**Hand-operated corner notcher for sheet metal**

**Who needs it and why**
- Small sheet-metal shops that fold boxes, trays and panels need a square notch in each corner before folding. Snips are slow and leave a rough edge.
- One person works it by a hand lever, with no electricity or air.

**What it must do**
- Cut a 90° notch of at least 140 x 140 mm in one stroke, in 16 gauge (1.6 mm) mild steel of up to 400 MPa.
- Need no more than 500 N on the lever, friction included.
- Survive 35 kN at the blades, from blunt edges or wrong stock.
- Support the blank on a flat surface of at least 400 x 270 mm.
- Let the user set the notch depth separately on each side, with marks at 1 mm.
- Stay where it is when the lever is let go.
- Get rid of offcuts without a hand near the blades.

**Safety and service**
- On the operator's side, no opening to the blades higher than 6 mm.
- Owners change and sharpen blades with ordinary keys.
- Up to 200 cuts a day in an indoor workshop with dust and oil.

**Fit**
- Four M12 bench bolts, 188 mm across and 100 mm deep, the front pair 127 mm behind the bench's front edge.
- No more than 300 mm of bench depth behind that edge.
- Mass up to 100 kg.

**Business**
- 1,000 a year, middle price: cost matters, but the machine must last.
- We build hand-operated workshop machines. Simple patterns and small moulds pay back at this volume; large press tools do not. One fitter with a hoist assembles each machine.

# The design

**Getting the cut down to a hand's strength**

Square blades would cut both sides at once: 2 x 140 x 1.6 mm = 448 mm², and at 320 MPa shear strength that is 143 kN. No hand lever gives that, so the upper blades are raked.

At 4° each blade shears a triangle of 1.6² / (2 tan 4°) = 18 mm². Two of them at 320 MPa need 11.7 kN. I allow 16 kN for worn edges. For the 35 kN overload I set the rating of frame and drive at 39 kN.

A 2° rake would double the force to 32 kN and shorten the stroke to 13.5 mm. With the drive scaled to match, that still takes about 500 N before friction, so it loses.

The 160 mm blades drop 11.2 mm from tip to heel. Add 4.5 mm of opening and 3.4 mm of pass at the apex, and the stroke is 19.1 mm. The cut runs from the sheet's edges to the apex. Both ends of each upper blade are mitred, so swapping the two starts the cut at the apex.

**A frame that lets the corner through**

The corner of a 140 mm notch reaches 198 mm behind the apex. Two columns beside the blades would stand where the depth guides must travel. A C-frame leaves the front and both sides open. Its throat runs back to 220 mm, enough for a 154 mm notch.

As one casting, that throat would need a sand core only 10 mm high under the whole front of the frame. I split the frame there: a base with a milled pad, and a head whose sole has an open 10 mm step. Both are grey iron GJL-300, sand cast. Four M16 screws and two dowels join them.

With 35 kN near the apex, the head tips about its rear edge. Each front screw then takes 35 x 334 / 110 / 2 = 53 kN, against a proof load of 91 kN for class 8.8. Below the ears the head's web is 60 x 118 mm, and 35 kN at 92 mm from its middle gives about 28 MPa.

**Turning a long pull into 19 mm**

A crank needs a throw of only 11 mm. Two 20 mm pins that close together would overlap, so the crankpin becomes a 70 mm drum around the shaft, 11 mm off centre. Where its arm is longest, the drum needs 16 kN x 11 mm = 176 N m. With the middle of the grip 500 mm from the shaft, that is 352 N.

A greased strap around the drum would add 0.12 x 16 kN x 35 mm = 67 N m, or 134 N at the grip. With shaft friction and drag that passes 500 N. Instead, the drum pushes a 46 mm roller. Lined bushes in cam and roller add about 50 N at a friction of 0.06. Their pressure in a cut is 16,000 / (2 x 15 x 20) = 27 MPa.

A roller cannot pull, so two links lift the ram and strip the blades. Their small eyes are slack on the roller pin, which leaves the push to the roller. The cam is ductile iron GJS-600, cast in one with the lever socket, its track hardened. The lever is 23.8 mm C45 bar.

**Guiding a ram that is loaded off centre**

When the cut ends at the apex, the load is 55 mm in front of the roller. The ram runs in a 90° vee at the back and against a flat steel cover at the front. Four jack screws and six cover screws set the play to 0.03 mm and later take up wear. The ram is grey iron with hardened, ground ways. Its shoulders push the upper blades, so their screws carry no cutting force.

**Staying put when let go**

A return spring would throw the lever up whenever it slips from the hand. I use a brake instead: a brass pad pressed on the ram by a disc spring at 3.7 kN. With friction of 0.1 on pad and vee the drag is 0.1 x (3.7 + 5.2) = 0.9 kN, or 8 N m on the drum's 9.4 mm arm when the lever is level. The lever then pulls with 1.8 kg x 9.81 x 0.30 m = 5.3 N m, and the ram's weight adds about 1 N m. The brake costs the user some 20 N.

**Blades that can be set and turned**

All blades are D2 tool steel. The lower ones are plain bars of 22 x 12 mm, ground square, with four usable edges. Their M8 screws pass through 10 mm holes in the base, and gap screws in two backing blocks push them up to a 0.1 mm gap. Table and lower blades are both 12 mm thick and lie flush. The table's opening widens only toward the back, so the table slides off forward for setting.

**Setting depth, losing scrap, keeping fingers out**

Each guide slides and swivels on a bolt in a curved slot and is locked by a star knob. Its two slots let its edge cover the whole 0 to 150 mm of the scale.

The offcut falls through the base onto a 45° chute. For this the nose overhangs the bench and the chute's lip stands at the bench's edge.

A bent steel strip guards the blades, 4 mm above the table. Its outer face is 11 mm from the cutting edge, and 10.4 mm at the apex. It is 6 mm thick, which leaves 5.4 mm between guard and ram. A strip of 3.42 mm would leave 8 mm there, and more at the apex, where 6 mm is allowed. Behind the ram it stands 8 mm off, so that it can be tipped out.

**Making a thousand a year**

Base, head, ram and cam are sand cast, with draft and with stock on the milled faces. Table, links, guides, scales and guard are laser cut, which needs no press tools; the guard is then bent. Shaft, pin, roller and lever are turned. The blades are milled, vacuum hardened and ground. The cover is milled from flat bar and the backing blocks are sawn from it. The grip needs one small rubber mould. Screws, dowels, bushes, disc spring and knobs are bought.

**Putting it together**

1. Lower blades and backing blocks go on the base, then the head is lowered by its lifting eye and bolted down.
2. The ram, with its blades on, enters from the front. The cover follows with the brake inside.
3. With the ram down, the guard slides in tipped up 13° at the back, then swings level.
4. Cam and links drop between the ears, and the shaft goes in. Roller, pin and stroke screws follow, then lever and grip.
5. The blade gap is set before the table, scales and guides go on.

**Check against the brief**

The model still lacks two changes required below: stroke screws that bear on the ram itself, and the scrap box.

- Notch of 140 mm in 1.6 mm steel: met in size, with 160 mm blades and a throat for 154 mm. Cut quality is to be tested.
- 500 N at the lever: to be tested. I expect about 420 N plus the friction of the ways.
- 35 kN: missed. The weak spot is the roller pin when the stroke screws land. There 500 N at the grip becomes 33 kN and bends the pin to about 1,000 MPa, past the 750 MPa at which 42CrMo4 of this size yields as usually tempered. A harder temper is not enough: 35 kN at the blades takes up to 35 kN x 11 mm / 500 mm = 770 N at the grip, and the same pull on the stops is 51 kN and about 1,500 MPa. Before release the stroke screws must bear on the ram itself, which leaves the pin 25.4 kN x 17.3 mm = 439 N m between lug and bush, or 560 MPa, and its fatigue life must be tested. The arms on the ram that carry the screws have to be worked out: the pin goes in from the side at the same place, and of the 34 mm between its bore and the head's cheeks the stroke takes 19 mm, which leaves 15 mm for iron under 25.4 kN. Until then the end of the stroke will feel springy.
- Support surface: met, 457 x 305 mm.
- Depth setting: met, with 1 mm marks, though they carry no numbers.
- Staying put: to be tested. The margin is thin close to the bottom, where the stroke screws catch the ram: friction under about 0.09 lets the lever sink there. If oil on the ways brings that about, the brake needs a stronger disc spring.
- Offcuts: missed. They fall down the chute, but the scrap box that must catch them has to be worked out. A full offcut measures 198 mm from corner to corner, while the mouth under the nose is 133 mm from front to back; 200 of them weigh 49 kg; and emptying the box must not bare the blades. Small and oily pieces are to be tested with the box in place.
- Operator's opening: met under the guard, 4 mm, or 4.2 mm with screw play, and above it, where 5.4 mm lies open between guard and ram, or 5.5 mm with screw play, and 5.1 mm at the apex, through the whole stroke, provided the guard's bends stray by no more than 0.4 mm, which its drawing must call for and a gauge must check; missed below, where the chute is open. Behind, the gap is 8 mm over the pad, some 26 mm from the blades, as much between ram and guard, and about 10 mm at the guard's rear bends. These need a finger probe and a warning, and any gap through which the probe reaches a blade must be closed before release. No machine may ship until a removable scrap box under the chute catches the offcuts and keeps hands from the blades.
- Blade service: met, with hex keys of 3 to 6 mm. The lower blades turn, and the guard comes off by four screws. When the lower blades are sharpened on their upright faces, the gap screws make up as much as 1 mm; sharpening the upper ones uses up some of their 3.4 mm of pass.
- 200 cuts a day: to be tested. The ways, cam and roller need oiling by hand. The test must include dust, as the ways' oil grooves are open at the top.
- Bench bolts and depth: met, with holes 188 x 100 mm apart, the front pair 127 mm and the base's rear 247 mm behind the edge.
- Mass: met as drawn, about 90 kg. That leaves 10 kg for the scrap box and the ram's new arms, whose weight has to be worked out.
- Price: not costed.

The overhanging nose is the other trade-off. I expect it to sag about 0.25 mm in a full cut at the apex and open the blade gap by some 0.04 mm; this too is to be tested.

design.py (build123d, millimetres) builds the pieces and their assembly, and ends with product, the parts list, where each made piece names the folder of its shop programs. Its other words: bodies: what moves as one, the first standing still; joins: how the copies of a body hold; joints: a tree, each at 0 in the pose drawn; holds_by: the pair that keeps a setting, or hand, or load; stops: copies that meet at the end of a range; loops: pins that close a linkage; order: each copy with the way it comes from, and how far; show: about six seconds of the product at work; stands: false if it is held, hung or bolted down; mounted: what a wall, door or bench holds; yearly: how many are made in a year; spec: the ratings, loads, sizes and flows of such a product; turn: leaves its place by turning; aside: pushed off its place meanwhile. Part 1 of 2:

FILE: design.py
"""Manual lever corner notcher: 152 x 152 notch in 1.6 mm mild steel."""
from math import asin, cos, degrees, radians, sin, sqrt, tan

from build123d import *


# The origin lies under the apex of the notch, level with the sole. Base, head, ram and table share it.
# Places along a cutting edge are (along, out): from the apex, and outward from the edge.
SIDES = (-1, 1)
DRAFT, STOCK, BLEND = 1.5, 3, 5  # of the sand castings
UP, DOWN = (Align.CENTER, Align.CENTER, Align.MIN), (Align.CENTER, Align.CENTER, Align.MAX)
FRONT, LEFT, RIGHT, BELOW = Rot(90, 0, 0), Rot(0, -90, 0), Rot(0, 90, 0), Rot(180, 0, 0)  # where a screw's head looks

# Holes by screw size, and blind ones as (diameter, depth)
CLEAR = {6: 6.6, 8: 9, 10: 11, 12: 13.5, 16: 17.5}
COUNTERBORE = {6: 11, 8: 14, 10: 17, 16: 26}
HEAD_TAP, TABLE_TAP, BLOCK_TAP = (16, 30), (10, 21), (6, 14)
COVER_TAP, GUARD_TAP, BLADE_TAP = (10, 23), (6, 13), (8, 15)
DOWEL_TIGHT, DOWEL_SLIP, DOWEL_SLOT, DRIVE_HOLE = (9.98, 21), (10.03, 13), 12, (2, 7)
FLOAT_D, WASHER_SEAT, STOP_SEAT, COUNTERSINK, GUARD_HOLE, TAG_HOLE = 10, 20, 12, 23, 6.4, 2.3
OIL_HOLE, OIL_BALL, OIL_DEPTH = 3, 9.525, 1  # oil holes and round-bottomed grooves

# Table and guides
TABLE_W, TABLE_D, TABLE_T, TABLE_R = 457, 305, 12, 20  # 1/2 in plate, ground on both faces
TABLE_Z, TABLE_BACK = 106, 167
TABLE_SCREW, APEX_SCREW = (180, 28), (0, -35)
TABLE_OPENING = [(-1, 1), (-1, 23), (33, 23), (33, 45), (127, 45), (149, 23), (161, 23)]  # lets the table slide off
TRACK_CENTRE, TRACK_R, TRACK_W, TRACK_ENDS = (10, 140), 196, 6.6, (-66, -8)  # for the square neck of DIN 603 M6
SCALE_L, SCALE_W, SCALE_T, SCALE_AT = 180, 13, 0.76, (75, 56)
SCALE_READS, SCALE_PINS, SCALE_RECESS = 150, 166, 2.2
SCALE_Z = TABLE_Z - SCALE_RECESS
GUIDE_L, GUIDE_W, GUIDE_T = 200, 64, 4.76
GUIDE = [(0, 0), (GUIDE_L, 0), (GUIDE_L - GUIDE_W, GUIDE_W), (0, GUIDE_W)]
GUIDE_SLOTS = [(16, 140, 18), (16, 116, 46)]  # from, to, off the long edge
GUIDE_BOLT_L, GUIDE_BOLT_THREAD = 25, 18  # the tip stays clear of the floor of the knob's blind bush
GUIDE_SET = {-1: (-41, 148, 66), 1: (-47, 63, 116)}  # place on the track, heading, bolt from the square end

# Base
DECK_Z, DECK_T, PAD_Z = TABLE_Z - TABLE_T, 27, 102
NOSE_OUT, NOSE_HALF, NOSE_BACK, NOSE_R, WALL = 43, 160, 172, 16, 21
BODY_HALF, BACK, FLANGE_HALF, FLANGE_T = 78, 346, 110, 21
PAD_HALF, PAD_FRONT, HAUNCH = 127, 131, 300  # the haunches lie on |x| + y = HAUNCH and tie the nose to the body
SCRAP_L, SCRAP_OUT, SCRAP_BACK, SKIRT_HALF = 170, 3, 224, 122  # the scrap opening follows the square offcut
CHUTE_LIP, CHUTE_Z = (105, 8), 78  # the chute falls forward at 45 degrees
POCKET_W, POCKET = 64, [(140, 12), (182, 54), (238, 54), (260, 76), (322, 76)]
BENCH_HOLES = [(s * 94, y) for s in SIDES for y in (232, 332)]  # for M12 bolts
HEAD_SCREWS = [(s * 52, y) for s in SIDES for y in (236, 326)]
DOWELS = [(s * 58, 281) for s in SIDES]

# Blades
BLADE_L, BLADE_GAP = 160, 0.1
LOWER_W, LOWER_PITCH = 22, 55
LOWER_OUT = BLADE_GAP + LOWER_W / 2
UPPER_T, UPPER_TOP, UPPER_HEEL, RAKE, BEVEL = 12, 142, 31.5, 4, 5
UPPER_PITCH, UPPER_SCREW_DROP, UPPER_SINK = 42, 11, 8.3
UPPER_SCREWS = [BLADE_L / 2 + k * UPPER_PITCH for k in (-1, 0, 1)]
BLOCK_L, BLOCK_W, BLOCK_H, BLOCK_OUT = 90, 15.875, 11.112, 32
BLOCK_SCREWS, GAP_SCREWS, BLOCK_SINK = 44, 72, 6.3

# Head
WEB_HALF, EAR_HALF, EAR_R, EAR_ROOT, FORK_HALF = 30, 47, 28, 25, 24.2
FOOT_Z, FOOT_FRONT, SCREW_SEAT = 141, 133, 130
THROAT_Y, THROAT_Z, THROAT_R = 220, 112, 8  # the corner of a full notch reaches y = 215
COLUMN_Y, EAR_BACK = 101, 128
SPINE, THROAT = [(341, 130), (258, 306), (112, 389)], [(112, 172), (141, 164), (141, 130)]  # outline of the web
CHEEK_HALF, CHEEK_Y, CHEEK_BACK, CHEEK_Z, STOP_Z = 75, 51, 93, (163, 272), 269
SHAFT_Y, SHAFT_Z, SHAFT_SCREW_X = 74, 363, -37
EYES, EYE_SEAT, EYE_TAP = [(0, 145, 372), (0, 195, 345)], 26, (10, 20)  # for a DIN 580 M10 eye over the machine's and the head's balance
PLATE_W, PLATE_H, PLATE_AT, PLATE_PINS = 46, 30, (190, 237), (39, 23)

# Drive
BORE, PLAY = 20, 0.04  # of cam shaft and roller pin
BUSH_D, BUSH_L, LEAD_IN = 23, 15, 0.6  # ISO 3547 wrapped bushes, two each in cam and roller with oil between them
CAM_D, CAM_W, BOSS_D, BOSS_W = 70, 38, 53.9, 48
THROW, PHASE, SWING = 11, 10, 127  # the drum's centre rests PHASE ahead of the top
LEAN, SOCKET_D, SOCKET_TOP, SOCKET_EDGE, SOCKET_SCREW = 23, 37, 80, 2, 60
SOCKET_BORE, SOCKET_L, GROOVE_D, GROOVE_W = 24, 46, 22, 9  # the lever goes in at its full diameter
HEEL_TOP, CAM_OIL_Y, CAM_OIL_LEAN = 29, 22, 14
LEVER_D, LEVER_L = 23.812, 470  # 15/16 in bar
GRIP_D, GRIP_L, GRIP_END, GRIP_BORE, GRIP_VENT = 29, 125, 3, 22.8, 2
ROLLER_D, PIN_Y, PIN_L, PIN_SCREW_X, STOP_X = 46, 67, 156, -31.5, 58
FLAT, FLAT_W, NUT_SEAT, NUT_SEAT_W = 9, 10, 8, 17  # off the axis, and wide
LINK_T, LINK_R, LINK_EYES, LINK_L = 4.76, (34, 17), (54, BORE + 0.2), (CAM_D + ROLLER_D) / 2

# Ram, cover and guard
RAM_HALF, RAM_FRONT, RAM_BACK, RAM_TOP = 51, 47, 96, 287
VEE, WAY_PLAY, WAY_Z = 120, 0.03, (161, 297)  # the ways lie on |x| + y = VEE
OIL_Z, OIL_VEE_X, OIL_COVER_X = 178, 44, 32  # the grooves of the ways are open at the top
LUG_HALF, LUG_R, LUG_NECK, FORK_R, RIB_HALF, RIB_TOP = 39, 18.5, 26, 10, 8, 187
LUG_SEAT, LUG_RELIEF = 8, 20.5  # the pin bears next to the fork only, so it bends on its stops without prying the lugs
PIN_OIL_X = FORK_HALF + LUG_SEAT / 2
LAND_X, LAND_Z = 10, 172  # the front way runs on down both sides of the rib
CARRIER_HALF, CARRIER = 121, [(-5, 124.5), (-5, 159), (128, 159), (128, 119)]
RIM_Z, RIM_SLOPE = 150, 30  # the shoulder over the blades thickens toward its root
COVER_W, COVER_H, COVER_T, COVER_Z, NOTCH_W, NOTCH_TOP = 152, 104, 16, 216, 26, 195
COVER_X, COVER_PITCH, BRAKE_Z = 63.5, 40, 236
COVER_SCREWS = [(s * COVER_X, COVER_Z + k * COVER_PITCH) for s in SIDES for k in (-1, 0, 1)]
JACK_SCREWS = [(s * COVER_X, COVER_Z + k * COVER_PITCH / 2) for s in SIDES for k in SIDES]
COVER_BACK, COVER_SINK = RAM_FRONT - WAY_PLAY, 9
COVER_FRONT = COVER_BACK - COVER_T
BRAKE_D, BRAKE_T, BRAKE_POCKET, SEAT_T = 32, 3, 9, 3.42
DISC_D, DISC_BORE, DISC_T, DISC_FREE, DISC_FITTED = 31.5, 16.3, 1.75, 2.45, 1.95  # 3.7 kN on the brake pad
GUARD_T, GUARD_R, GUARD_H, GUARD_GAP = 6, 6, 36, 4  # thick, so that less than 6 mm stays open between guard and ram
GUARD_TIP, GUARD_HALF, GUARD_BACK, GUARD_TAB = -11.15, 127.7, 136, BODY_HALF + GUARD_T / 2
GUARD_LINE = [(0, GUARD_TIP), (GUARD_HALF, GUARD_HALF + GUARD_TIP), (GUARD_HALF, GUARD_BACK), (GUARD_TAB, GUARD_BACK), (GUARD_TAB, 214)]
GUARD_SCREWS = [(151, 127), (204, 127)]


def cam_centre(pull):
    """Y and Z of the cam drum with the lever pulled so many degrees."""
    return SHAFT_Y - THROW * sin(radians(PHASE + pull)), SHAFT_Z + THROW * cos(radians(PHASE + pull))


def pin_height(pull):
    y, z = cam_centre(pull)
    return z - sqrt(LINK_L**2 - (y - PIN_Y) ** 2)


CAM_Y, CAM_Z = cam_centre(0)
FORK_BACK = CAM_Y + CAM_D / 2  # the raised lever rests here, on the heel of the cam
CAM_OIL = Pos(0, CAM_OIL_Y, HEEL_TOP) * Rot(-CAM_OIL_LEAN, 0, 0)
CAM_BORE = THROW * sin(radians(PHASE + LEAN)), -THROW * cos(radians(PHASE + LEAN))
PIN_Z = pin_height(0)
STROKE = PIN_Z - pin_height(SWING)  # 19.1


def on_edge(side, along, out, z=0):
    """A place beside the left (-1) or right (1) cutting edge, with X along the edge."""
    return Rot(0, 0, 45 * side) * Pos(side * along, -out, z)


def plan(side, along, out):
    return tuple(on_edge(side, along, out).position)[:2]


def on_track(side, angle):
    return side * (TRACK_CENTRE[0] + TRACK_R * cos(radians(angle))), TRACK_CENTRE[1] + TRACK_R * sin(radians(angle))


def both_sides(half):
    """The corners of a symmetric outline from those of its right half."""
    return half + [(-x, y) for x, y in reversed(half) if abs(x) > 1e-6]


def nose(out, half, back):
    """A plan that runs parallel to both cutting edges and then straight back."""
    return both_sides([(0, -out * sqrt(2)), (half, half - out * sqrt(2)), (half, back)])


LOWER_SCREWS = [plan(s, BLADE_L / 2 + k * LOWER_PITCH, LOWER_OUT) for s in SIDES for k in (-1, 0, 1)]
BLOCK_HOLES = [plan(s, (BLADE_L + k * BLOCK_SCREWS) / 2, BLOCK_OUT) for s in SIDES for k in SIDES]
TABLE_SCREWS = [plan(s, *TABLE_SCREW) for s in SIDES] + [APEX_SCREW]
SCALE_HOLES = [plan(s, SCALE_AT[0] + k * SCALE_PINS / 2, SCALE_AT[1]) for s in SIDES for k in SIDES]
PLATE_HOLES = [(PLATE_AT[0] + i * PLATE_PINS[0] / 2, PLATE_AT[1] + k * PLATE_PINS[1] / 2) for i in SIDES for k in SIDES]
OPENING = [plan(1, *p) for p in TABLE_OPENING]
OPENING += [(OPENING[-1][0], TABLE_BACK + 20)]
SCRAP_EDGE = both_sides([plan(1, -SCRAP_OUT, SCRAP_OUT), plan(1, SCRAP_L, SCRAP_OUT), plan(1, SCRAP_L, -UPPER_T - SCRAP_OUT)]), 6
GUIDEWAY = [(RAM_HALF + 2, RAM_FRONT - 10), (RAM_HALF + 2, VEE - RAM_HALF - 2), (FORK_HALF, VEE - FORK_HALF), (FORK_HALF, FORK_BACK)]


def outline(corners, radius=0):
    with BuildSketch() as sketch:
        with BuildLine():
            Polyline(corners, close=True)
        make_face()
        if radius:
            fillet(sketch.vertices(), radius)
    return sketch.sketch


def box_corners(x0, x1, y0, y1):
    return [(x0, y0), (x1, y0), (x1, y1), (x0, y1)]


def hole(d, depth=None):
    Hole(d / 2, depth)


def within(edges, *spans):
    """The edges whose middles lie within these spans of |x|, y and z."""
    return [e for e in edges if all(low <= abs(v) <= high for v, (low, high) in zip(e @ 0.5, spans))]


def drafted(profile, half, edge=0, draft=DRAFT):
    """A side profile drawn out both ways from the parting plane x = 0, its rims rounded."""
    with BuildPart() as lump:
        with BuildSketch(Plane.YZ):
            add(profile)
        extrude(amount=half, taper=draft)
        if edge:
            fillet(lump.faces().sort_by(Axis.X)[-1].edges(), edge)
        mirror(about=Plane.YZ)
    return lump.part


def oil_groove(length):
    """Up from the origin, in a face that looks toward -Y."""
    with BuildPart() as groove:
        with BuildSketch(Plane.YZ), Locations((0, length / 2)):
            SlotCenterToCenter(length, OIL_BALL, rotation=90)
            split(bisect_by=Plane.YZ, keep=Keep.BOTTOM)
        revolve(axis=Axis.Z)
    return Pos(0, OIL_DEPTH - OIL_BALL / 2) * groove.part


def base_outside():
    """The base as the sand shapes it, with stock under the sole and on deck and pad."""
    half = PAD_HALF + 2 * STOCK
    body = [(half, PAD_FRONT - 2 * STOCK), (half, HAUNCH - half), (BODY_HALF, HAUNCH - BODY_HALF), (BODY_HALF, BACK + 2)]
    with BuildPart() as base:
        for corners, radius, top in (
            (nose(NOSE_OUT, NOSE_HALF, NOSE_BACK), NOSE_R, DECK_Z + STOCK),
            (box_corners(-FLANGE_HALF, FLANGE_HALF, NOSE_BACK - WALL, BACK + 6), 6, FLANGE_T),
            (both_sides(body), 10, PAD_Z + STOCK),
        ):
            with BuildSketch(Plane.XY.offset(-STOCK)):
                add(outline(corners, radius))
            extrude(amount=top + STOCK, taper=DRAFT)
        fillet(within(base.edges(), (BODY_HALF - 2, FLANGE_HALF - 5), (NOSE_BACK, BACK - 20), (FLANGE_T - 1, FLANGE_T + 1)), 3)
    return base.part


def base_cores(beyond=0):
    """The scrap opening with its chute, and the pocket under the pad"""
    sole, rear = Plane.XY.offset(-STOCK - beyond), (SCRAP_L + 1) * sqrt(2)
    (lip_y, lip_z), tip = CHUTE_LIP, (rear - SCRAP_BACK, SCRAP_BACK)
    skirt = nose(NOSE_OUT - WALL, SKIRT_HALF, rear - SKIRT_HALF)[:3]
    with BuildPart() as opening:
        with BuildSketch(sole):
            add(outline(both_sides([*skirt, (0, rear - BLEND)]), 8))
        extrude(amount=DECK_Z - DECK_T - 2 + STOCK + beyond)
        fillet(opening.edges().group_by(Axis.Z)[-1], 3)
        with BuildSketch(sole):
            add(outline(both_sides([(0, 0), (rear / 2, rear / 2), tip]), 10))
        extrude(amount=PAD_Z + 2 * (STOCK + beyond))
        with BuildSketch(Plane.YZ):
            add(outline([(lip_y, -40), (BACK, -40), (BACK, CHUTE_Z), (lip_y + CHUTE_Z - lip_z, CHUTE_Z), CHUTE_LIP], 10))
        extrude(amount=NOSE_HALF, both=True, mode=Mode.SUBTRACT)
        fillet(opening.edges(Select.NEW).sort_by(Axis.Z)[1:], 3)
    with BuildPart() as pocket:
        with BuildSketch(Plane.YZ):
            add(outline([(POCKET[0][0], -40), *POCKET, (POCKET[-1][0], -40)], 12))
        extrude(amount=POCKET_W / 2, both=True)
        fillet(pocket.faces().filter_by(Plane.YZ).edges(), 8)
        split(bisect_by=sole)
    return [opening.part, pocket.part]


def make_base():
    with BuildPart() as base:
        add(base_outside())
        add(base_cores(), mode=Mode.SUBTRACT)
        split(bisect_by=Plane.XY)
        split(bisect_by=Plane.XY.offset(PAD_Z), keep=Keep.BOTTOM)
        with BuildSketch(Plane.XY.offset(DECK_Z)):  # the pad closes the way under the guard from behind
            Rectangle(2 * NOSE_HALF, 2 * BACK)
            add(outline(box_corners(-PAD_HALF, PAD_HALF, PAD_FRONT, 2 * BACK), 6), mode=Mode.SUBTRACT)
        extrude(amount=PAD_Z - DECK_Z, mode=Mode.SUBTRACT)
        with BuildSketch(Plane.XY.offset(DECK_Z)):  # milled, so that the upper blades clear it wherever the core lay
            add(outline(*SCRAP_EDGE))
        extrude(amount=-DECK_T - STOCK, mode=Mode.SUBTRACT)
        with Locations((0, 0, DECK_Z)):
            with Locations(LOWER_SCREWS):
                hole(FLOAT_D, DECK_T)  # room to set the blade gap
            with Locations(BLOCK_HOLES):
                hole(*BLOCK_TAP)
            with Locations(TABLE_SCREWS):
                hole(*TABLE_TAP)
        with Locations([(x, y, DECK_Z - DECK_T) for x, y in LOWER_SCREWS]):
            Cylinder(WASHER_SEAT / 2, 5, align=DOWN, mode=Mode.SUBTRACT)
        with Locations((0, 0, PAD_Z)):
            with Locations(HEAD_SCREWS):
                hole(*HEAD_TAP)
            with Locations(DOWELS):
                hole(*DOWEL_TIGHT)
        with Locations([(x, y, FLANGE_T) for x, y in BENCH_HOLES]):
            hole(CLEAR[12])
    return base.part


def head_casting():
    """The head without its guideway, with stock on the sole and on the cheeks' fronts."""
    crown = SHAFT_Z + EAR_R
    with BuildSketch() as web:
        with BuildLine():
            ThreePointArc(*SPINE)
            Polyline(SPINE[-1], *THROAT, SPINE[0])
        make_face()
    with BuildSketch() as ears:
        with BuildLine():
            Polyline((SHAFT_Y, SHAFT_Z - EAR_R), (COLUMN_Y, SHAFT_Z - EAR_R), (COLUMN_Y, RAM_TOP + 5),
                     (SHAFT_Y + 5, CHEEK_Z[1] - 10), (EAR_BACK, CHEEK_Z[1] - 40), (EAR_BACK, crown), (SHAFT_Y, crown))
            CenterArc((SHAFT_Y, SHAFT_Z), EAR_R, 90, 180)
        make_face()
        for corner in (COLUMN_Y, SHAFT_Z - EAR_R), (COLUMN_Y, RAM_TOP), (EAR_BACK, crown):
            fillet(ears.vertices().sort_by_distance(corner)[0], EAR_ROOT)
    sole = PAD_Z - STOCK - 2
    with BuildSketch() as foot:
        add(outline([(FOOT_FRONT, THROAT_Z), (THROAT_Y, THROAT_Z), (THROAT_Y, sole), (BACK + 1, sole), (BACK + 1, FOOT_Z), (FOOT_FRONT, FOOT_Z)]))
        fillet(foot.vertices().sort_by_distance((THROAT_Y, THROAT_Z))[0], THROAT_R)
    with BuildPart() as head:
        add(drafted(outline(box_corners(CHEEK_Y - STOCK - 2, FOOT_FRONT + 10, *CHEEK_Z)), CHEEK_HALF, 3))
        with BuildSketch():  # the cheeks run back into the web at 45 degrees
            add(outline(both_sides([(CHEEK_HALF + CHEEK_BACK, 0), (0, CHEEK_HALF + CHEEK_BACK)])))
        extrude(amount=crown, mode=Mode.INTERSECT)
        add(drafted(ears.sketch, EAR_HALF, 3))
        add(drafted(web.sketch, WEB_HALF, 4))
        add(drafted(foot.sketch, BODY_HALF, 3))
        fillet(within(head.edges(), (WEB_HALF - 1, WEB_HALF + 1), (THROAT_Y, BACK - 20), (FOOT_Z - 2, FOOT_Z)), BLEND)
        fillet(within(head.edges(), (WEB_HALF - 1, WEB_HALF + 1), (EAR_BACK - 2, EAR_BACK), (RAM_TOP, SHAFT_Z)), BLEND)
    return head.part


def make_head():
    with BuildPart() as head:
        add(head_casting())
        split(bisect_by=Plane.XY.offset(PAD_Z))
        Box(2 * BODY_HALF + 10, 2 * CHEEK_Y, RAM_TOP, align=UP, mode=Mode.SUBTRACT)
        with BuildSketch(Plane.XY.offset(FOOT_Z)):
            add(outline(both_sides(GUIDEWAY)))
        extrude(amount=WAY_Z[1] - FOOT_Z, mode=Mode.SUBTRACT)
        Box(2 * FORK_HALF, 2 * FORK_BACK, SHAFT_Z + 2 * EAR_R, align=UP, mode=Mode.SUBTRACT)
        with Locations([(x, y, SCREW_SEAT) for x, y in HEAD_SCREWS]):
            hole(CLEAR[16], SCREW_SEAT - PAD_Z)
            Cylinder(COUNTERBORE[16] / 2, FOOT_Z - SCREW_SEAT, align=UP, mode=Mode.SUBTRACT)
        with Locations(Pos(*DOWELS[0], PAD_Z) * BELOW):
            hole(*DOWEL_SLIP)
        with BuildSketch(Plane.XY.offset(PAD_Z)), Locations(DOWELS[1]):  # a slot takes up the error in the dowels' pitch
            SlotOverall(DOWEL_SLOT, DOWEL_SLIP[0])
        extrude(amount=DOWEL_SLIP[1], mode=Mode.SUBTRACT)
        with Locations([Pos(s * OIL_VEE_X, VEE - OIL_VEE_X, OIL_Z) * Rot(0, 0, -45 * s) for s in SIDES]):
            add(oil_groove(CHEEK_Z[1] - OIL_Z), mode=Mode.SUBTRACT)
        with Locations(EYES):
            hole(*EYE_TAP)
            Cylinder(EYE_SEAT / 2, EYE_SEAT, align=UP, mode=Mode.SUBTRACT)
        with Locations([(s * STOP_X, PIN_Y, STOP_Z) for s in SIDES]):  # seats for the stroke screws
            Cylinder(STOP_SEAT / 2, 5, align=UP, mode=Mode.SUBTRACT)
        with Locations(Plane.XZ.offset(-CHEEK_Y)), Locations(COVER_SCREWS):
            hole(*COVER_TAP)
        with Locations(Plane.XZ.offset(EAR_R - SHAFT_Y)), Locations((SHAFT_SCREW_X, SHAFT_Z)):
            hole(8, EAR_R)
        with Locations(Plane.YZ), Locations((SHAFT_Y, SHAFT_Z)):
            hole(BORE)
        with Locations(Plane.YZ.offset(-WEB_HALF)), Locations(PLATE_HOLES):
            hole(*DRIVE_HOLE)
        with Locations([Plane.YZ.offset(s * BODY_HALF) for s in SIDES]), Locations(GUARD_SCREWS):
            hole(*GUARD_TAP)
    return head.part


def ram_casting():
    """The ram with stock on its ways and blade seats, the lugs still in one."""
    front, root = RAM_FRONT - STOCK - 1, UPPER_TOP + 5
    body = [(RAM_FRONT + 3, root), (RAM_BACK, root), (RAM_BACK, RAM_TOP), (front, RAM_TOP), (front, LAND_Z + 4), (RAM_FRONT + 3, LAND_Z)]
    rib = [(-2, root), (RAM_FRONT + 8, root), (RAM_FRONT + 8, NOTCH_TOP + 5), (RAM_FRONT, NOTCH_TOP + 5)]
    with BuildSketch() as lug:
        with Locations((PIN_Y, PIN_Z)):
            Circle(LUG_R)
            Rectangle(LUG_NECK, 40, align=(Align.CENTER, Align.MAX))
        fillet(lug.vertices().filter_by_position(Axis.Y, RAM_TOP, PIN_Z - 5), 8)
    with BuildPart() as carrier:
        add(drafted(outline(CARRIER), CARRIER_HALF))
        with BuildSketch():
            add(outline(nose(STOCK - 1, NOSE_HALF, NOSE_BACK)))
        extrude(amount=RAM_TOP, mode=Mode.INTERSECT)
        for side in SIDES:
            split(bisect_by=Plane(on_edge(side, 0, 0, RIM_Z) * Rot(RIM_SLOPE, 0, 0)), keep=Keep.BOTTOM)
    with BuildPart() as ram:
        add(drafted(outline(body), RAM_HALF))
        with BuildSketch():
            add(outline(both_sides([(VEE + STOCK + 1, 0), (0, VEE + STOCK + 1)])))
        extrude(amount=PIN_Z, mode=Mode.INTERSECT)
        add(drafted(lug.sketch, LUG_HALF, 2))
        add(carrier.part)
        add(drafted(outline(rib), RIB_HALF, 2))
    return ram.part


def make_ram():
    with BuildPart() as ram:
        add(ram_casting())
        with BuildSketch(Plane.XZ):  # front way
            add(outline(both_sides([(LAND_X, RIB_TOP), (LAND_X, LAND_Z), (COVER_X, LAND_Z), (COVER_X, SHAFT_Z)])))
        extrude(amount=-RAM_FRONT, mode=Mode.SUBTRACT)
        with Locations([on_edge(s, VEE / sqrt(2), 0, WAY_Z[0]) * Pos(s * 10, 0) for s in SIDES]):  # vee ways
            Box(20, 2 * VEE, WAY_Z[1] - WAY_Z[0], align=UP, mode=Mode.SUBTRACT)
        with BuildSketch(Plane.XZ):
            add(outline(box_corners(-FORK_HALF, FORK_HALF, RAM_TOP + 1, SHAFT_Z), FORK_R))
        extrude(amount=-RAM_BACK, mode=Mode.SUBTRACT)
        for inward, top in ((UPPER_T, UPPER_TOP), (0.5, WAY_Z[0])):  # blade seats, and the shoulder over them
            with BuildSketch():
                add(outline(nose(10, NOSE_HALF, BACK)))
                add(outline(nose(-inward, NOSE_HALF, BACK)), mode=Mode.SUBTRACT)
            extrude(amount=top, mode=Mode.SUBTRACT)
        with Locations([on_edge(s, a, -UPPER_T, UPPER_TOP - UPPER_SCREW_DROP) * FRONT for s in SIDES for a in UPPER_SCREWS]):
            hole(*BLADE_TAP)
        with Locations(Plane.YZ), Locations((PIN_Y, PIN_Z)):
            hole(BORE)
        with Locations([Pos(s * (FORK_HALF + LUG_SEAT), PIN_Y, PIN_Z) * Rot(0, 90 * s, 0) for s in SIDES]):
            Cylinder(LUG_RELIEF / 2, LUG_HALF, align=UP, mode=Mode.SUBTRACT)
        for x, d in (PIN_SCREW_X, 6), (PIN_OIL_X, OIL_HOLE):  # the pin's set screw; the roller's oil hole
            with Locations(Plane.XZ.offset(LUG_R - PIN_Y)), Locations((x, PIN_Z)):
                hole(d, LUG_R)
    return ram.part


def make_cover():
    """Lies on its sliding face, Y up the machine."""
    with BuildPart() as cover:
        with BuildSketch() as plate:
            Rectangle(COVER_W, COVER_H)
            with Locations((0, NOTCH_TOP - COVER_Z - COVER_H / 2)):
                SlotOverall(COVER_H, NOTCH_W, rotation=90, mode=Mode.SUBTRACT)
            rows = plate.vertices().group_by(Axis.Y)
            fillet(rows[0] + rows[-1], 6)
        extrude(amount=COVER_T)
        chamfer(cover.edges().group_by(Axis.Z)[-1], 1)
        with Locations((0, -COVER_Z, COVER_T)):
            with Locations(COVER_SCREWS):
                CounterBoreHole(CLEAR[10] / 2, COUNTERBORE[10] / 2, COVER_SINK)
            with Locations(*JACK_SCREWS, (0, BRAKE_Z)):
                hole(8)
        with Locations((0, BRAKE_Z - COVER_Z)):
            Cylinder(BRAKE_D / 2, BRAKE_POCKET, align=UP, mode=Mode.SUBTRACT)
        with Locations([Pos(s * OIL_COVER_X, COVER_H / 2) * FRONT for s in SIDES]):
            add(oil_groove(COVER_Z + COVER_H / 2 - OIL_Z), mode=Mode.SUBTRACT)
    return cover.part


def make_brake_pad():
    with BuildPart() as pad:
        Cylinder((BRAKE_D - 0.2) / 2, BRAKE_T, align=UP)
        chamfer(pad.edges().sort_by(Axis.Z)[0], 0.5)
    return pad.part


def make_spring_seat():
    """Spreads the brake screw's push over the disc spring"""
    with BuildPart() as seat:
        Cylinder(DISC_D / 2, SEAT_T, align=UP)
    return seat.part


def cam_heel(stock=0):
    """A flat that runs out of the drum behind the socket, upright when the lever is raised"""
    r, lean = CAM_D / 2 + stock, radians(LEAN)
    return [(0, 0), (r * cos(lean), r * sin(lean)), (r / cos(lean) - HEEL_TOP * tan(lean), HEEL_TOP), (0, HEEL_TOP)]


def bush_seat(width):
    """A bore along Z with a lead-in at each end."""
    r, half = BUSH_D / 2, width / 2
    with BuildPart() as seat:
        with BuildSketch(Plane.ZX):
            add(outline(both_sides([(half, 0), (half, r + LEAD_IN), (half - LEAD_IN, r)])))
        revolve(axis=Axis.Z)
    return seat.part


def make_cam():
    """About the drum's centre, the socket along Z."""
    with BuildPart() as cam:
        with BuildSketch(Plane.YZ):
            Circle(CAM_D / 2)
            add(outline(cam_heel()))
        extrude(amount=CAM_W / 2, both=True)
        Cylinder(BOSS_D / 2, BOSS_W, rotation=(0, 90, 0))
        Cylinder(SOCKET_D / 2, SOCKET_TOP, align=UP)
        chamfer(cam.edges().sort_by(Axis.Z)[-1], SOCKET_EDGE)
        with Locations((0, 0, SOCKET_TOP)):
            hole(SOCKET_BORE, SOCKET_L)
        with Locations(Plane.YZ), Locations(CAM_BORE):
            add(bush_seat(BOSS_W), mode=Mode.SUBTRACT)
        with Locations(Plane.YZ.offset(-SOCKET_D / 2)), Locations((0, SOCKET_SCREW)):
            hole(6, SOCKET_D / 2)
        with Locations(CAM_OIL * Pos(0, 0, 1)):
            hole(OIL_HOLE, CAM_D / 2)
    return cam.part


def make_lever():
    """The socket's mouth lies at z = 0."""
    with BuildPart() as lever:
        with Locations((0, 0, -SOCKET_L)):
            Cylinder(LEVER_D / 2, SOCKET_L + LEVER_L, align=UP)
        chamfer(lever.edges().filter_by(GeomType.CIRCLE), 1)
        with BuildSketch(Plane.XZ), Locations((GROOVE_D / 2 + 1, SOCKET_SCREW - SOCKET_TOP)):  # groove for the set screw
            Rectangle(2, GROOVE_W)
        revolve(axis=Axis.Z, mode=Mode.SUBTRACT)
    return lever.part


def make_grip():
    with BuildPart() as grip:
        Cylinder(GRIP_D / 2, GRIP_L, align=UP)
        fillet(grip.edges().sort_by(Axis.Z)[-1], 4)
        Cone(GRIP_D / 2 + 1, GRIP_D / 2, 6, align=UP)
        Cylinder(GRIP_BORE / 2, GRIP_L - GRIP_END, align=UP, mode=Mode.SUBTRACT)
        hole(GRIP_VENT)  # lets the air out as it is pushed on
    return grip.part


def make_link():
    """The large eye at the origin, the small one along -Y."""
    with BuildPart() as link:
        flank = asin((LINK_R[0] - LINK_R[1]) / LINK_L)
        a, b, c, d = both_sides([(r * cos(flank), y - r * sin(flank)) for r, y in zip(LINK_R, (0, -LINK_L))])
        with BuildSketch():
            with BuildLine():
                Line(b, a)
                ThreePointArc(a, (0, LINK_R[0]), d)
                Line(d, c)
                ThreePointArc(c, (0, -LINK_L - LINK_R[1]), b)
            make_face()
        extrude(amount=LINK_T)
        hole(LINK_EYES[0])
        with Locations((0, -LINK_L)):
            hole(LINK_EYES[1])  # slack, so that the roller alone takes the cutting force
    return link.part


def make_roller():
    with BuildPart() as roller:
        Cylinder(ROLLER_D / 2, CAM_W)
        chamfer(roller.edges().filter_by(GeomType.CIRCLE), 1)
        add(bush_seat(CAM_W), mode=Mode.SUBTRACT)
    return roller.part


def make_cam_shaft():
    with BuildPart() as shaft:
        Cylinder((BORE - PLAY) / 2, 2 * EAR_HALF, rotation=(0, 90, 0))
        chamfer(shaft.edges().filter_by(GeomType.CIRCLE), 1)
        with Locations((SHAFT_SCREW_X, -FLAT - BORE / 2)):  # flat for the set screw
            Box(FLAT_W, BORE, BORE, mode=Mode.SUBTRACT)
    return shaft.part


def make_roller_pin():
    with BuildPart() as pin:
        Cylinder((BORE - PLAY) / 2, PIN_L, rotation=(0, 90, 0))
        chamfer(pin.edges().filter_by(GeomType.CIRCLE), 1)
        with Locations((PIN_SCREW_X, -FLAT - BORE / 2)):  # flat for the set screw
            Box(FLAT_W, BORE, BORE, mode=Mode.SUBTRACT)
        with Locations(Pos(0, (PLAY - BORE) / 2) * RIGHT):  # from the oil hole in the ram to the room between the bushes
            add(oil_groove(PIN_OIL_X), mode=Mode.SUBTRACT)
        with Locations([(s * STOP_X, 0, NUT_SEAT) for s in SIDES]):  # seats for the lock nuts
            Box(NUT_SEAT_W, BORE, BORE, align=UP, mode=Mode.SUBTRACT)
            hole(8)
    return pin.part


def make_upper_blade(side):
    """The cutting face lies at z = 0, the top edge on X, the tip at the origin."""
    tip = UPPER_HEEL - BLADE_L * tan(radians(RAKE))
    with BuildPart() as blade:
        with BuildSketch(Plane.XZ):  # mitred at both ends: with the blades swapped, the cut starts at the apex
            add(outline([(0, 0), (UPPER_T, -UPPER_T), (BLADE_L - UPPER_T, -UPPER_T), (BLADE_L, 0)]))
        extrude(amount=UPPER_HEEL)
        split(bisect_by=Plane(Pos(0, -tip) * Rot(0, 0, -RAKE) * Rot(BEVEL - 90, 0, 0)))
        with Locations([(a, -UPPER_SCREW_DROP) for a in UPPER_SCREWS]):
            CounterBoreHole(CLEAR[8] / 2, COUNTERBORE[8] / 2, UPPER_SINK)
        if side < 0:
            mirror(about=Plane.YZ, mode=Mode.REPLACE)
    return blade.part


def make_upper_blade_left():
    return make_upper_blade(-1)


def make_upper_blade_right():
    return make_upper_blade(1)


def make_lower_blade():
    """The top lies at z = 0; ground square, so that all four long edges can cut."""
    with BuildPart() as blade:
        Box(BLADE_L, LOWER_W, TABLE_T, align=DOWN)
        with GridLocations(LOWER_PITCH, 0, 3, 1):
            hole(8)
    return blade.part


def make_backing_block():
    with BuildPart() as block:
        Box(BLOCK_L, BLOCK_W, BLOCK_H, align=UP)
        with Locations((0, 0, BLOCK_H)), GridLocations(BLOCK_SCREWS, 0, 2, 1):
            CounterBoreHole(CLEAR[6] / 2, COUNTERBORE[6] / 2, BLOCK_SINK)
        with Locations(Pos(0, 0, BLOCK_H / 2) * FRONT), GridLocations(GAP_SCREWS, 0, 2, 1):
            hole(6)
    return block.part


def table_blank():
    with BuildSketch() as blank:
        with Locations((0, TABLE_BACK - TABLE_D / 2)):
            RectangleRounded(TABLE_W, TABLE_D, TABLE_R)
        add(outline(both_sides(OPENING), 1), mode=Mode.SUBTRACT)
    return blank.sketch


def track(side):
    with BuildSketch() as slot:
        with BuildLine(mode=Mode.PRIVATE) as middle:
            RadiusArc(*(on_track(side, a) for a in TRACK_ENDS), -side * TRACK_R)
        SlotArc(middle.edge(), TRACK_W)
    return slot.sketch


def make_table():
    with BuildPart() as table:
        with BuildSketch(Plane.XY.offset(DECK_Z)):
            add(table_blank())
            add([track(s) for s in SIDES], mode=Mode.SUBTRACT)
        extrude(amount=TABLE_T)
        with BuildSketch(*(on_edge(s, *SCALE_AT, TABLE_Z) for s in SIDES)):
            SlotOverall(SCALE_L + 0.5, SCALE_W + 0.5)
        extrude(amount=-SCALE_RECESS, mode=Mode.SUBTRACT)
        with Locations([(x, y, TABLE_Z) for x, y in TABLE_SCREWS]):
            CounterSinkHole(CLEAR[10] / 2, COUNTERSINK / 2, counter_sink_angle=90)
        with Locations([(x, y, SCALE_Z) for x, y in SCALE_HOLES]):
            hole(*DRIVE_HOLE)
    return table.part


def ticks():
    """Place and length of each millimetre mark."""
    return [(k - SCALE_READS / 2, 8 if k % 10 == 0 else 6 if k % 5 == 0 else 4) for k in range(SCALE_READS + 1)]


def make_scale():
    with BuildPart() as rule:
        with BuildSketch():
            SlotOverall(SCALE_L, SCALE_W)
            with GridLocations(SCALE_PINS, 0, 2, 1):
                Circle(TAG_HOLE / 2, mode=Mode.SUBTRACT)
        extrude(amount=SCALE_T)
        with BuildSketch(Plane.XY.offset(SCALE_T)):
            for length in (4, 6, 8):
                with Locations([(x, SCALE_W / 2 - 1) for x, mark in ticks() if mark == length]):
                    Rectangle(0.15, length, align=(Align.CENTER, Align.MAX))
        extrude(amount=-0.3, mode=Mode.SUBTRACT)
    return rule.part


def make_guide():
    with BuildPart() as guide:
        with BuildSketch():
            add(outline(GUIDE, 2))
            for start, end, y in GUIDE_SLOTS:
                with Locations(((start + end) / 2, y)):
                    SlotCenterToCenter(end - start, TRACK_W, mode=Mode.SUBTRACT)
        extrude(amount=GUIDE_T / 2, both=True)
    return guide.part


def make_guard():
    """Its tabs stand wider than the cover: with the ram down it tips up at the back and draws off over the blade carrier."""
    with BuildPart() as guard:
        with BuildSketch():
            with BuildLine():
                FilletPolyline([(-x, y) for x, y in GUARD_LINE[:0:-1]] + GUARD_LINE, radius=GUARD_R + GUARD_T / 2)
            trace(line_width=GUARD_T)
        extrude(amount=GUARD_H, dir=(0, 0, 1))
        with Locations(Plane.YZ), Locations([(y, z - TABLE_Z - GUARD_GAP) for y, z in GUARD_SCREWS]):
            hole(GUARD_HOLE)
    return guard.part


def make_rating_plate():
    with BuildPart() as plate:
        with BuildSketch():
            RectangleRounded(PLATE_W, PLATE_H, 2)
            with GridLocations(*PLATE_PINS, 2, 2):
                Circle(TAG_HOLE / 2, mode=Mode.SUBTRACT)
        extrude(amount=SCALE_T)
    return plate.part


# Bought parts
def hex_socket(key, top):
    with BuildSketch(Plane.XY.offset(top)) as socket:
        RegularPolygon(key / 2, 6, major_radius=False)
    extrude(socket.sketch, amount=-0.6 * key, mode=Mode.SUBTRACT)


def shank(d, length):
    with BuildPart() as rod:
        Cylinder(d / 2, length, align=DOWN)
        chamfer(rod.edges().sort_by(Axis.Z)[0], 0.6)
    return rod.part


def make_cap_screw(d, length):
    head, key = {6: (10, 5), 8: (13, 6), 10: (16, 8), 16: (24, 14)}[d]
    with BuildPart() as screw:
        Cylinder(head / 2, d, align=UP)
        chamfer(screw.edges().sort_by(Axis.Z)[-1], d / 10)
        add(shank(d, length))
        hex_socket(key, d)
    return screw.part


def make_set_screw(d, length):
    with BuildPart() as screw:
        add(shank(d, length))
        hex_socket(d / 2, 0)
    return screw.part


def make_table_screw():
    with BuildPart() as screw:
        Cone(10 / 2, 22.4 / 2, 6.2, align=DOWN)
        add(shank(10, 30))
        hex_socket(6, 0)
    return screw.part


def make_guard_screw():
    with BuildPart() as screw:
        Cylinder(10.5 / 2, 3.3, align=UP)
        fillet(screw.edges().sort_by(Axis.Z)[-1], 2.7)
        add(shank(6, 16))
        hex_socket(4, 3.3)
    return screw.part


def hexagon(height):
    """The 13 mm hexagon of an M8 nut or bolt."""
    with BuildPart() as head:
        Cylinder(15.2 / 2, height, align=UP)
        chamfer(head.edges().filter_by(GeomType.CIRCLE), 0.9)
        with BuildSketch():
            RegularPolygon(13 / 2, 6, major_radius=False)
        extrude(amount=height, mode=Mode.INTERSECT)
    return head.part


def make_stroke_screw():
    with BuildPart() as screw:
        add([hexagon(5.3), shank(8, 50)])
    return screw.part


def make_lock_nut():
    with BuildPart() as nut:
        add(hexagon(6.8))
        hole(8)
    return nut.part


def make_washer(d=8):
    with BuildPart() as washer:
        Cylinder(d, 1.6, align=UP)
        hole(d + 0.4)
    return washer.part


def make_dowel():
    with BuildPart() as dowel:
        Cylinder(10 / 2, 32, align=UP)
        chamfer(dowel.edges().filter_by(GeomType.CIRCLE), 1)
    return dowel.part


def make_bush():
    """Its joint lies at -Y, away from the load."""
    with BuildPart() as bush:
        Cylinder(BUSH_D / 2, BUSH_L, align=UP)
        chamfer(bush.edges().filter_by(GeomType.CIRCLE), 1, tan(radians(20)), reference=bush.faces().filter_by(GeomType.CYLINDER)[0])
        hole(BORE)
        chamfer(bush.edges().filter_by(GeomType.CIRCLE).group_by(SortBy.RADIUS)[0], 0.3)
        with Locations((0, -BUSH_D / 2)):
            Box(0.28, BUSH_D, BUSH_L, align=UP, mode=Mode.SUBTRACT)
    return bush.part


def make_disc_spring():
    """As fitted: squeezed from DISC_FREE to DISC_FITTED."""
    with BuildPart() as disc:
        with BuildSketch(Plane.XZ):
            add(outline([(DISC_D / 2, 0), (DISC_D / 2, DISC_T), (DISC_BORE / 2, DISC_FITTED), (DISC_BORE / 2, DISC_FITTED - DISC_T)]))
        revolve(axis=Axis.Z)
    return disc.part


def make_drive_pin():
    with BuildPart() as pin:
        Cylinder(3.5 / 2, 1.2, align=UP)
        fillet(pin.edges().sort_by(Axis.Z)[-1], 1.1)
        add(shank(2, 6))
    return pin.part


def make_guide_bolt():
    with BuildPart() as bolt:
        with Locations((0, 0, 3.5 - 10.9)):
            Sphere(10.9)
        split(bisect_by=Plane.XY)
        Box(6, 6, 4, align=DOWN)
        add(shank(6, GUIDE_BOLT_L))
    return bolt.part


def make_knob():
    with BuildPart() as knob:
        with BuildSketch(Plane.XY.offset(10)) as star:
            Circle(32 / 2)
            with PolarLocations(18, 7):
                Circle(4.8, mode=Mode.SUBTRACT)
            fillet(star.vertices(), 2)
        extrude(amount=11)
        fillet(knob.edges().group_by(Axis.Z)[-1], 1.5)
        Cylinder(12 / 2, 10, align=UP)
        Cylinder(6 / 2, 12, align=UP, mode=Mode.SUBTRACT)  # the thread is in a moulded-in steel bush
    return knob.part


# Places
BRAKE_PLACE = Pos(0, RAM_FRONT, BRAKE_Z) * FRONT
CAM_PLACE = Pos(0, CAM_Y, CAM_Z) * Rot(-LEAN, 0, 0)
LINK_PLACE = Pos(0, CAM_Y, CAM_Z) * Rot(degrees(asin((PIN_Y - CAM_Y) / LINK_L)), 0, 0) * Plane.YZ.location


def at_bolt(side, z):
    return Pos(*on_track(side, GUIDE_SET[side][0]), z)


def guide_place(side):
    """The right guide is the left one turned over."""
    _, heading, bolt = GUIDE_SET[side]
    return at_bolt(side, TABLE_Z + GUIDE_T / 2) * Rot(0, 0, heading + 180) * Rot(90 + 90 * side, 0, 0) * Pos(-bolt, -GUIDE_SLOTS[0][2])

if __name__ == "__main__":
    link, lower_blade, block, rule, guide = make_link(), make_lower_blade(), make_backing_block(), make_scale(), make_guide()
    nut, washer, drive_pin, bush = make_lock_nut(), make_washer(), make_drive_pin(), make_bush()
    assembly = Compound(children=[
        Location() * make_base(),  # Base-1
        Location() * make_head(),  # Head-1
        Location() * make_ram(),  # Ram-1
        Location() * make_table(),  # Table-1
        Pos(0, COVER_BACK, COVER_Z) * FRONT * make_cover(),  # Cover-1
        BRAKE_PLACE * make_brake_pad(),  # Brake pad-1
        BRAKE_PLACE * Pos(0, 0, BRAKE_T) * make_disc_spring(),  # Disc spring-1
        BRAKE_PLACE * Pos(0, 0, BRAKE_T + DISC_FITTED) * make_spring_seat(),  # Spring seat-1
        CAM_PLACE * make_cam(),  # Cam-1
        CAM_PLACE * Pos(0, 0, SOCKET_TOP) * make_lever(),  # Lever-1
        CAM_PLACE * Pos(0, 0, SOCKET_TOP + LEVER_L + GRIP_END - GRIP_L) * make_grip(),  # Grip-1
        Pos(0, SHAFT_Y, SHAFT_Z) * make_cam_shaft(),  # Cam shaft-1
        *[LINK_PLACE * Pos(0, 0, s * (CAM_W + BOSS_W) / 4 - LINK_T / 2) * link for s in SIDES],  # Link
        Pos(0, PIN_Y, PIN_Z) * RIGHT * make_roller(),  # Roller-1
        Pos(0, PIN_Y, PIN_Z) * make_roller_pin(),  # Roller pin-1
        *[Pos(s * (BOSS_W / 2 - LEAD_IN), SHAFT_Y, SHAFT_Z) * Rot(0, -90 * s, 0) * bush for s in SIDES],  # Bush
        *[Pos(s * (CAM_W / 2 - LEAD_IN), PIN_Y, PIN_Z) * Rot(0, -90 * s, 0) * bush for s in SIDES],  # Bush
        on_edge(-1, 0, 0, UPPER_TOP) * FRONT * make_upper_blade_left(),  # Upper blade left-1
        on_edge(1, 0, 0, UPPER_TOP) * FRONT * make_upper_blade_right(),  # Upper blade right-1
        *[on_edge(s, BLADE_L / 2, LOWER_OUT, TABLE_Z) * lower_blade for s in SIDES],  # Lower blade
        *[on_edge(s, BLADE_L / 2, BLOCK_OUT, DECK_Z) * block for s in SIDES],  # Backing block
        *[on_edge(s, *SCALE_AT, SCALE_Z) * rule for s in SIDES],  # Scale
        *[guide_place(s) * guide for s in SIDES],  # Guide
        Pos(0, 0, TABLE_Z + GUARD_GAP) * make_guard(),  # Guard-1
        Pos(-WEB_HALF, *PLATE_AT) * LEFT * Rot(0, 0, 90) * make_rating_plate(),  # Rating plate-1
        *[Pos(x, y, SCREW_SEAT) * make_cap_screw(16, 55) for x, y in HEAD_SCREWS],  # Head screw
        *[Pos(x, y, PAD_Z - 20) * make_dowel() for x, y in DOWELS],  # Dowel
        *[Pos(x, COVER_FRONT + COVER_SINK, z) * FRONT * make_cap_screw(10, 30) for x, z in COVER_SCREWS],  # Cover screw
        *[Pos(x, CHEEK_Y - 30, z) * FRONT * make_set_screw(8, 30) for x, z in JACK_SCREWS],  # Jack screw
        BRAKE_PLACE * Pos(0, 0, BRAKE_T + DISC_FITTED + SEAT_T + 16) * make_set_screw(8, 16),  # Brake screw-1
        *[Pos(s * STOP_X, PIN_Y, STOP_Z + STROKE + 50) * make_stroke_screw() for s in SIDES],  # Stroke screw
        *[Pos(x, COVER_FRONT, z) * FRONT * nut for x, z in JACK_SCREWS + [(0, BRAKE_Z)]],  # Lock nut
        *[Pos(s * STOP_X, PIN_Y, PIN_Z + NUT_SEAT) * nut for s in SIDES],  # Lock nut
        Pos(SHAFT_SCREW_X, SHAFT_Y - FLAT - 16, SHAFT_Z) * FRONT * make_set_screw(8, 16),  # Shaft set screw-1
        Pos(PIN_SCREW_X, PIN_Y - FLAT - 8, PIN_Z) * FRONT * make_set_screw(6, 8),  # Set screw-1
        CAM_PLACE * Pos(-GROOVE_D / 2 - 8, 0, SOCKET_SCREW) * LEFT * make_set_screw(6, 8),  # Set screw-2
        *[on_edge(s, a, -UPPER_SINK, UPPER_TOP - UPPER_SCREW_DROP) * FRONT * make_cap_screw(8, 16) for s in SIDES for a in UPPER_SCREWS],  # Upper blade screw
        *[Pos(x, y, DECK_Z - DECK_T - 1.6) * BELOW * make_cap_screw(8, 40) for x, y in LOWER_SCREWS],  # Lower blade screw
        *[Pos(x, y, DECK_Z - DECK_T) * BELOW * washer for x, y in LOWER_SCREWS],  # Washer
        *[Pos(x, y, DECK_Z + BLOCK_H - BLOCK_SINK) * make_cap_screw(6, 16) for x, y in BLOCK_HOLES],  # Block screw
        *[on_edge(s, (BLADE_L + k * GAP_SCREWS) / 2, LOWER_W + 20, DECK_Z + BLOCK_H / 2) * FRONT * make_set_screw(6, 20) for s in SIDES for k in SIDES],  # Gap screw
        *[Pos(x, y, TABLE_Z - 0.3) * make_table_screw() for x, y in TABLE_SCREWS],  # Table screw
        *[Pos(s * (BODY_HALF + GUARD_T), *at) * Rot(0, 90 * s, 0) * make_guard_screw() for s in SIDES for at in GUARD_SCREWS],  # Guard screw
        *[Pos(x, y, SCALE_Z + SCALE_T) * drive_pin for x, y in SCALE_HOLES],  # Drive pin
        *[Pos(-WEB_HALF - SCALE_T, y, z) * LEFT * drive_pin for y, z in PLATE_HOLES],  # Drive pin
        *[at_bolt(s, DECK_Z) * Rot(0, 0, s * GUIDE_SET[s][0]) * BELOW * make_guide_bolt() for s in SIDES],  # Guide bolt
        *[at_bolt(s, TABLE_Z + GUIDE_T) * make_washer(6) for s in SIDES],  # Guide washer
        *[at_bolt(s, TABLE_Z + GUIDE_T + 1.6) * make_knob() for s in SIDES],  # Knob
    ])


def copies(name, last, first=1):
    return [f"{name}-{k}" for k in range(first, last + 1)]


def made(name, material, finish):
    return {name: {"folder": name.lower().replace(" ", "_"), "material": material, "finish": finish}}


def bought(name, article, finish="blackened steel", **more):
    return {name: {"bought": article, "finish": finish, **more}}


def put(names, way, travel):
    return {"put": names, "from": way, "travel": travel}


def m6(male, start, end):
    return [{"male": male, "d": 6, "pitch": 1, "from": [0, 0, start], "to": [0, 0, end]}]


def guide_joints(side, hand, k):
    """With its knob slackened, a bolt runs along the track, and the guide slides and swivels on it."""
    angle, heading, bolt = GUIDE_SET[side]
    at, slack = [*on_track(side, angle), TABLE_Z], {f"{hand} knob": 180}
    return [
        {"name": f"{hand} track", "type": "hinge", "on": "frame", "moves": f"{hand} bolt", "at": [side * TRACK_CENTRE[0], TRACK_CENTRE[1], TABLE_Z],
         "axis": [0, 0, side], "range": [end - angle for end in TRACK_ENDS], "after": slack, "holds_by": [f"Guide bolt-{k}", "Table-1"]},
        {"name": f"{hand} guide", "type": "turn-slide", "on": f"{hand} bolt", "moves": f"{hand} guide", "at": at,
         "axis": [cos(radians(heading)), sin(radians(heading)), 0], "about": [0, 0, 1],
         "range": {"slide": [end - bolt for end in GUIDE_SLOTS[0][:2]], "turn": GUIDE_TURN[side]},
         "after": slack, "holds_by": [f"Guide-{k}", f"Guide washer-{k}"]},
        {"name": f"{hand} knob", "type": "screw", "on": f"{hand} bolt", "moves": f"{hand} knob", "at": at, "axis": [0, 0, 1],
         "pitch": 1, "range": [0, 7 * 360], "comes_out": True},
    ]


GUIDE_TURN = {-1: [-238.5, 38], 1: [-242, 9]}
RATING, NOTCH = 39000, 16000  # N: what frame and drive carry, and a full notch with raked blades
ORANGE, WHITE, BLACK = "#f26a0a paint", "#ececec paint", "blackened steel"
HANDS = ((-1, "left", 1), (1, "right", 2))
TOP, UNDER, AHEAD, ASIDE = [0, 0, 1], [0, 0, -1], [0, -1, 0], [-1, 0, 0]
LEVER_WAY = [0, sin(radians(LEAN)), cos(radians(LEAN))]
BLADED_RAM = ["Ram-1", "Upper blade left-1", "Upper blade right-1", *copies("Upper blade screw", 6)]

product = {
    "name": "Manual lever corner notcher",
    "yearly": 1000,
    "pieces": {
        **made("Base", "cast iron GJL-300", ORANGE),
        **made("Head", "cast iron GJL-300", ORANGE),
        **made("Ram", "cast iron GJL-300", WHITE),
        **made("Table", "mild steel S235", "dark grey steel"),
        **made("Cover", "steel C45", WHITE),
        **made("Brake pad", "brass C360", "brass"),
        **made("Spring seat", "steel C45", BLACK),
        **made("Cam", "ductile iron GJS-600", WHITE),
        **made("Lever", "steel C45", WHITE),
        **made("Grip", "rubber NBR", "black rubber"),
        **made("Cam shaft", "alloy steel 42CrMo4", BLACK),
        **made("Link", "structural steel S355", BLACK),
        **made("Roller", "bearing steel 100Cr6", BLACK),
        **made("Roller pin", "alloy steel 42CrMo4", BLACK),
        **made("Upper blade left", "tool steel D2", "steel"),
        **made("Upper blade right", "tool steel D2", "steel"),
        **made("Lower blade", "tool steel D2", "steel"),
        **made("Backing block", "mild steel S235", BLACK),
        **made("Scale", "aluminium 5052-H32", "aluminium"),
        **made("Guide", "mild steel S235", BLACK),
        **made("Guard", "mild steel S235", ORANGE),
        **made("Rating plate", "aluminium 5052-H32", "aluminium"),
        **bought("Head screw", "ISO4762 M16x55"),
        **bought("Dowel", "ISO2338 10x32", "steel"),
        **bought("Cover screw", "ISO4762 M10x30"),  # 12 N m with thread locker, since they pull against the jack screws' points
        **bought("Jack screw", "ISO4026 M8x30"),
        **bought("Brake screw", "ISO4026 M8x16"),
        **bought("Disc spring", f"disc spring {DISC_D} x {DISC_BORE} x {DISC_T}, DIN 2093 A, {DISC_FREE} high free, 3700 N as fitted", "phosphated, dark grey", material="spring steel 51CrV4", grams=7.84),
        **bought("Bush", "wrapped composite bush 20 x 23 x 15", "tin-plated steel", material="mild steel strip with sintered bronze and PTFE lining", grams=11.4),
        **bought("Stroke screw", "ISO4017 M8x50"),  # class 10.9
        **bought("Lock nut", "ISO4032 M8"),
        **bought("Shaft set screw", "ISO4026 M8x16"),
        **bought("Set screw", "ISO4026 M6x8"),
        **bought("Upper blade screw", "ISO4762 M8x16"),
        **bought("Lower blade screw", "ISO4762 M8x40"),
        **bought("Washer", "ISO7089 M8"),
        **bought("Block screw", "ISO4762 M6x16"),
        **bought("Gap screw", "ISO4026 M6x20"),
        **bought("Table screw", "ISO10642 M10x30"),
        **bought("Guard screw", "ISO7380 M6x16"),
        **bought("Drive pin", "grooved pin 2 x 6, round head, steel, ISO 8746", "zinc steel", material="mild steel", grams=0.2),
        **bought("Guide bolt", f"carriage bolt M6 x {GUIDE_BOLT_L}, DIN 603, class 4.6, zinc plated", "zinc steel", material="zinc steel", grams=7.8,
                 threads=m6(True, -GUIDE_BOLT_L, GUIDE_BOLT_THREAD - GUIDE_BOLT_L)),
        **bought("Guide washer", "ISO7089 M6"),
        **bought("Knob", "star knob 32, M6 threaded bush, DIN 6336", "black plastic", material="pa6, glass-filled", grams=11, threads=m6(False, 0, 12)),
    },
    "bodies": {
        "frame": ["Base-1"],
        "lever": ["Cam-1", "Lever-1", "Grip-1", "Set screw-2", *copies("Bush", 2)],
        "ram": [*BLADED_RAM, "Roller pin-1", "Set screw-1", *copies("Stroke screw", 2), *copies("Lock nut", 7, 6)],
        "links": copies("Link", 2),
        "roller": ["Roller-1", *copies("Bush", 4, 3)],
        **{f"{hand} bolt": [f"Guide bolt-{k}", f"Guide washer-{k}"] for _, hand, k in HANDS},
        **{f"{hand} guide": [f"Guide-{k}"] for _, hand, k in HANDS},
        **{f"{hand} knob": [f"Knob-{k}"] for _, hand, k in HANDS},
    },
    "joins": [
        ["Grip-1", "Lever-1", "press"],
        *[[bush, "Cam-1", "press"] for bush in copies("Bush", 2)],
        *[[bush, "Roller-1", "press"] for bush in copies("Bush", 4, 3)],
        *[[dowel, "Base-1", "press"] for dowel in copies("Dowel", 2)],  # they slide in the head
        *[[pin, "Table-1", "press"] for pin in copies("Drive pin", 4)],
        *[[pin, "Head-1", "press"] for pin in copies("Drive pin", 8, 5)],
    ],
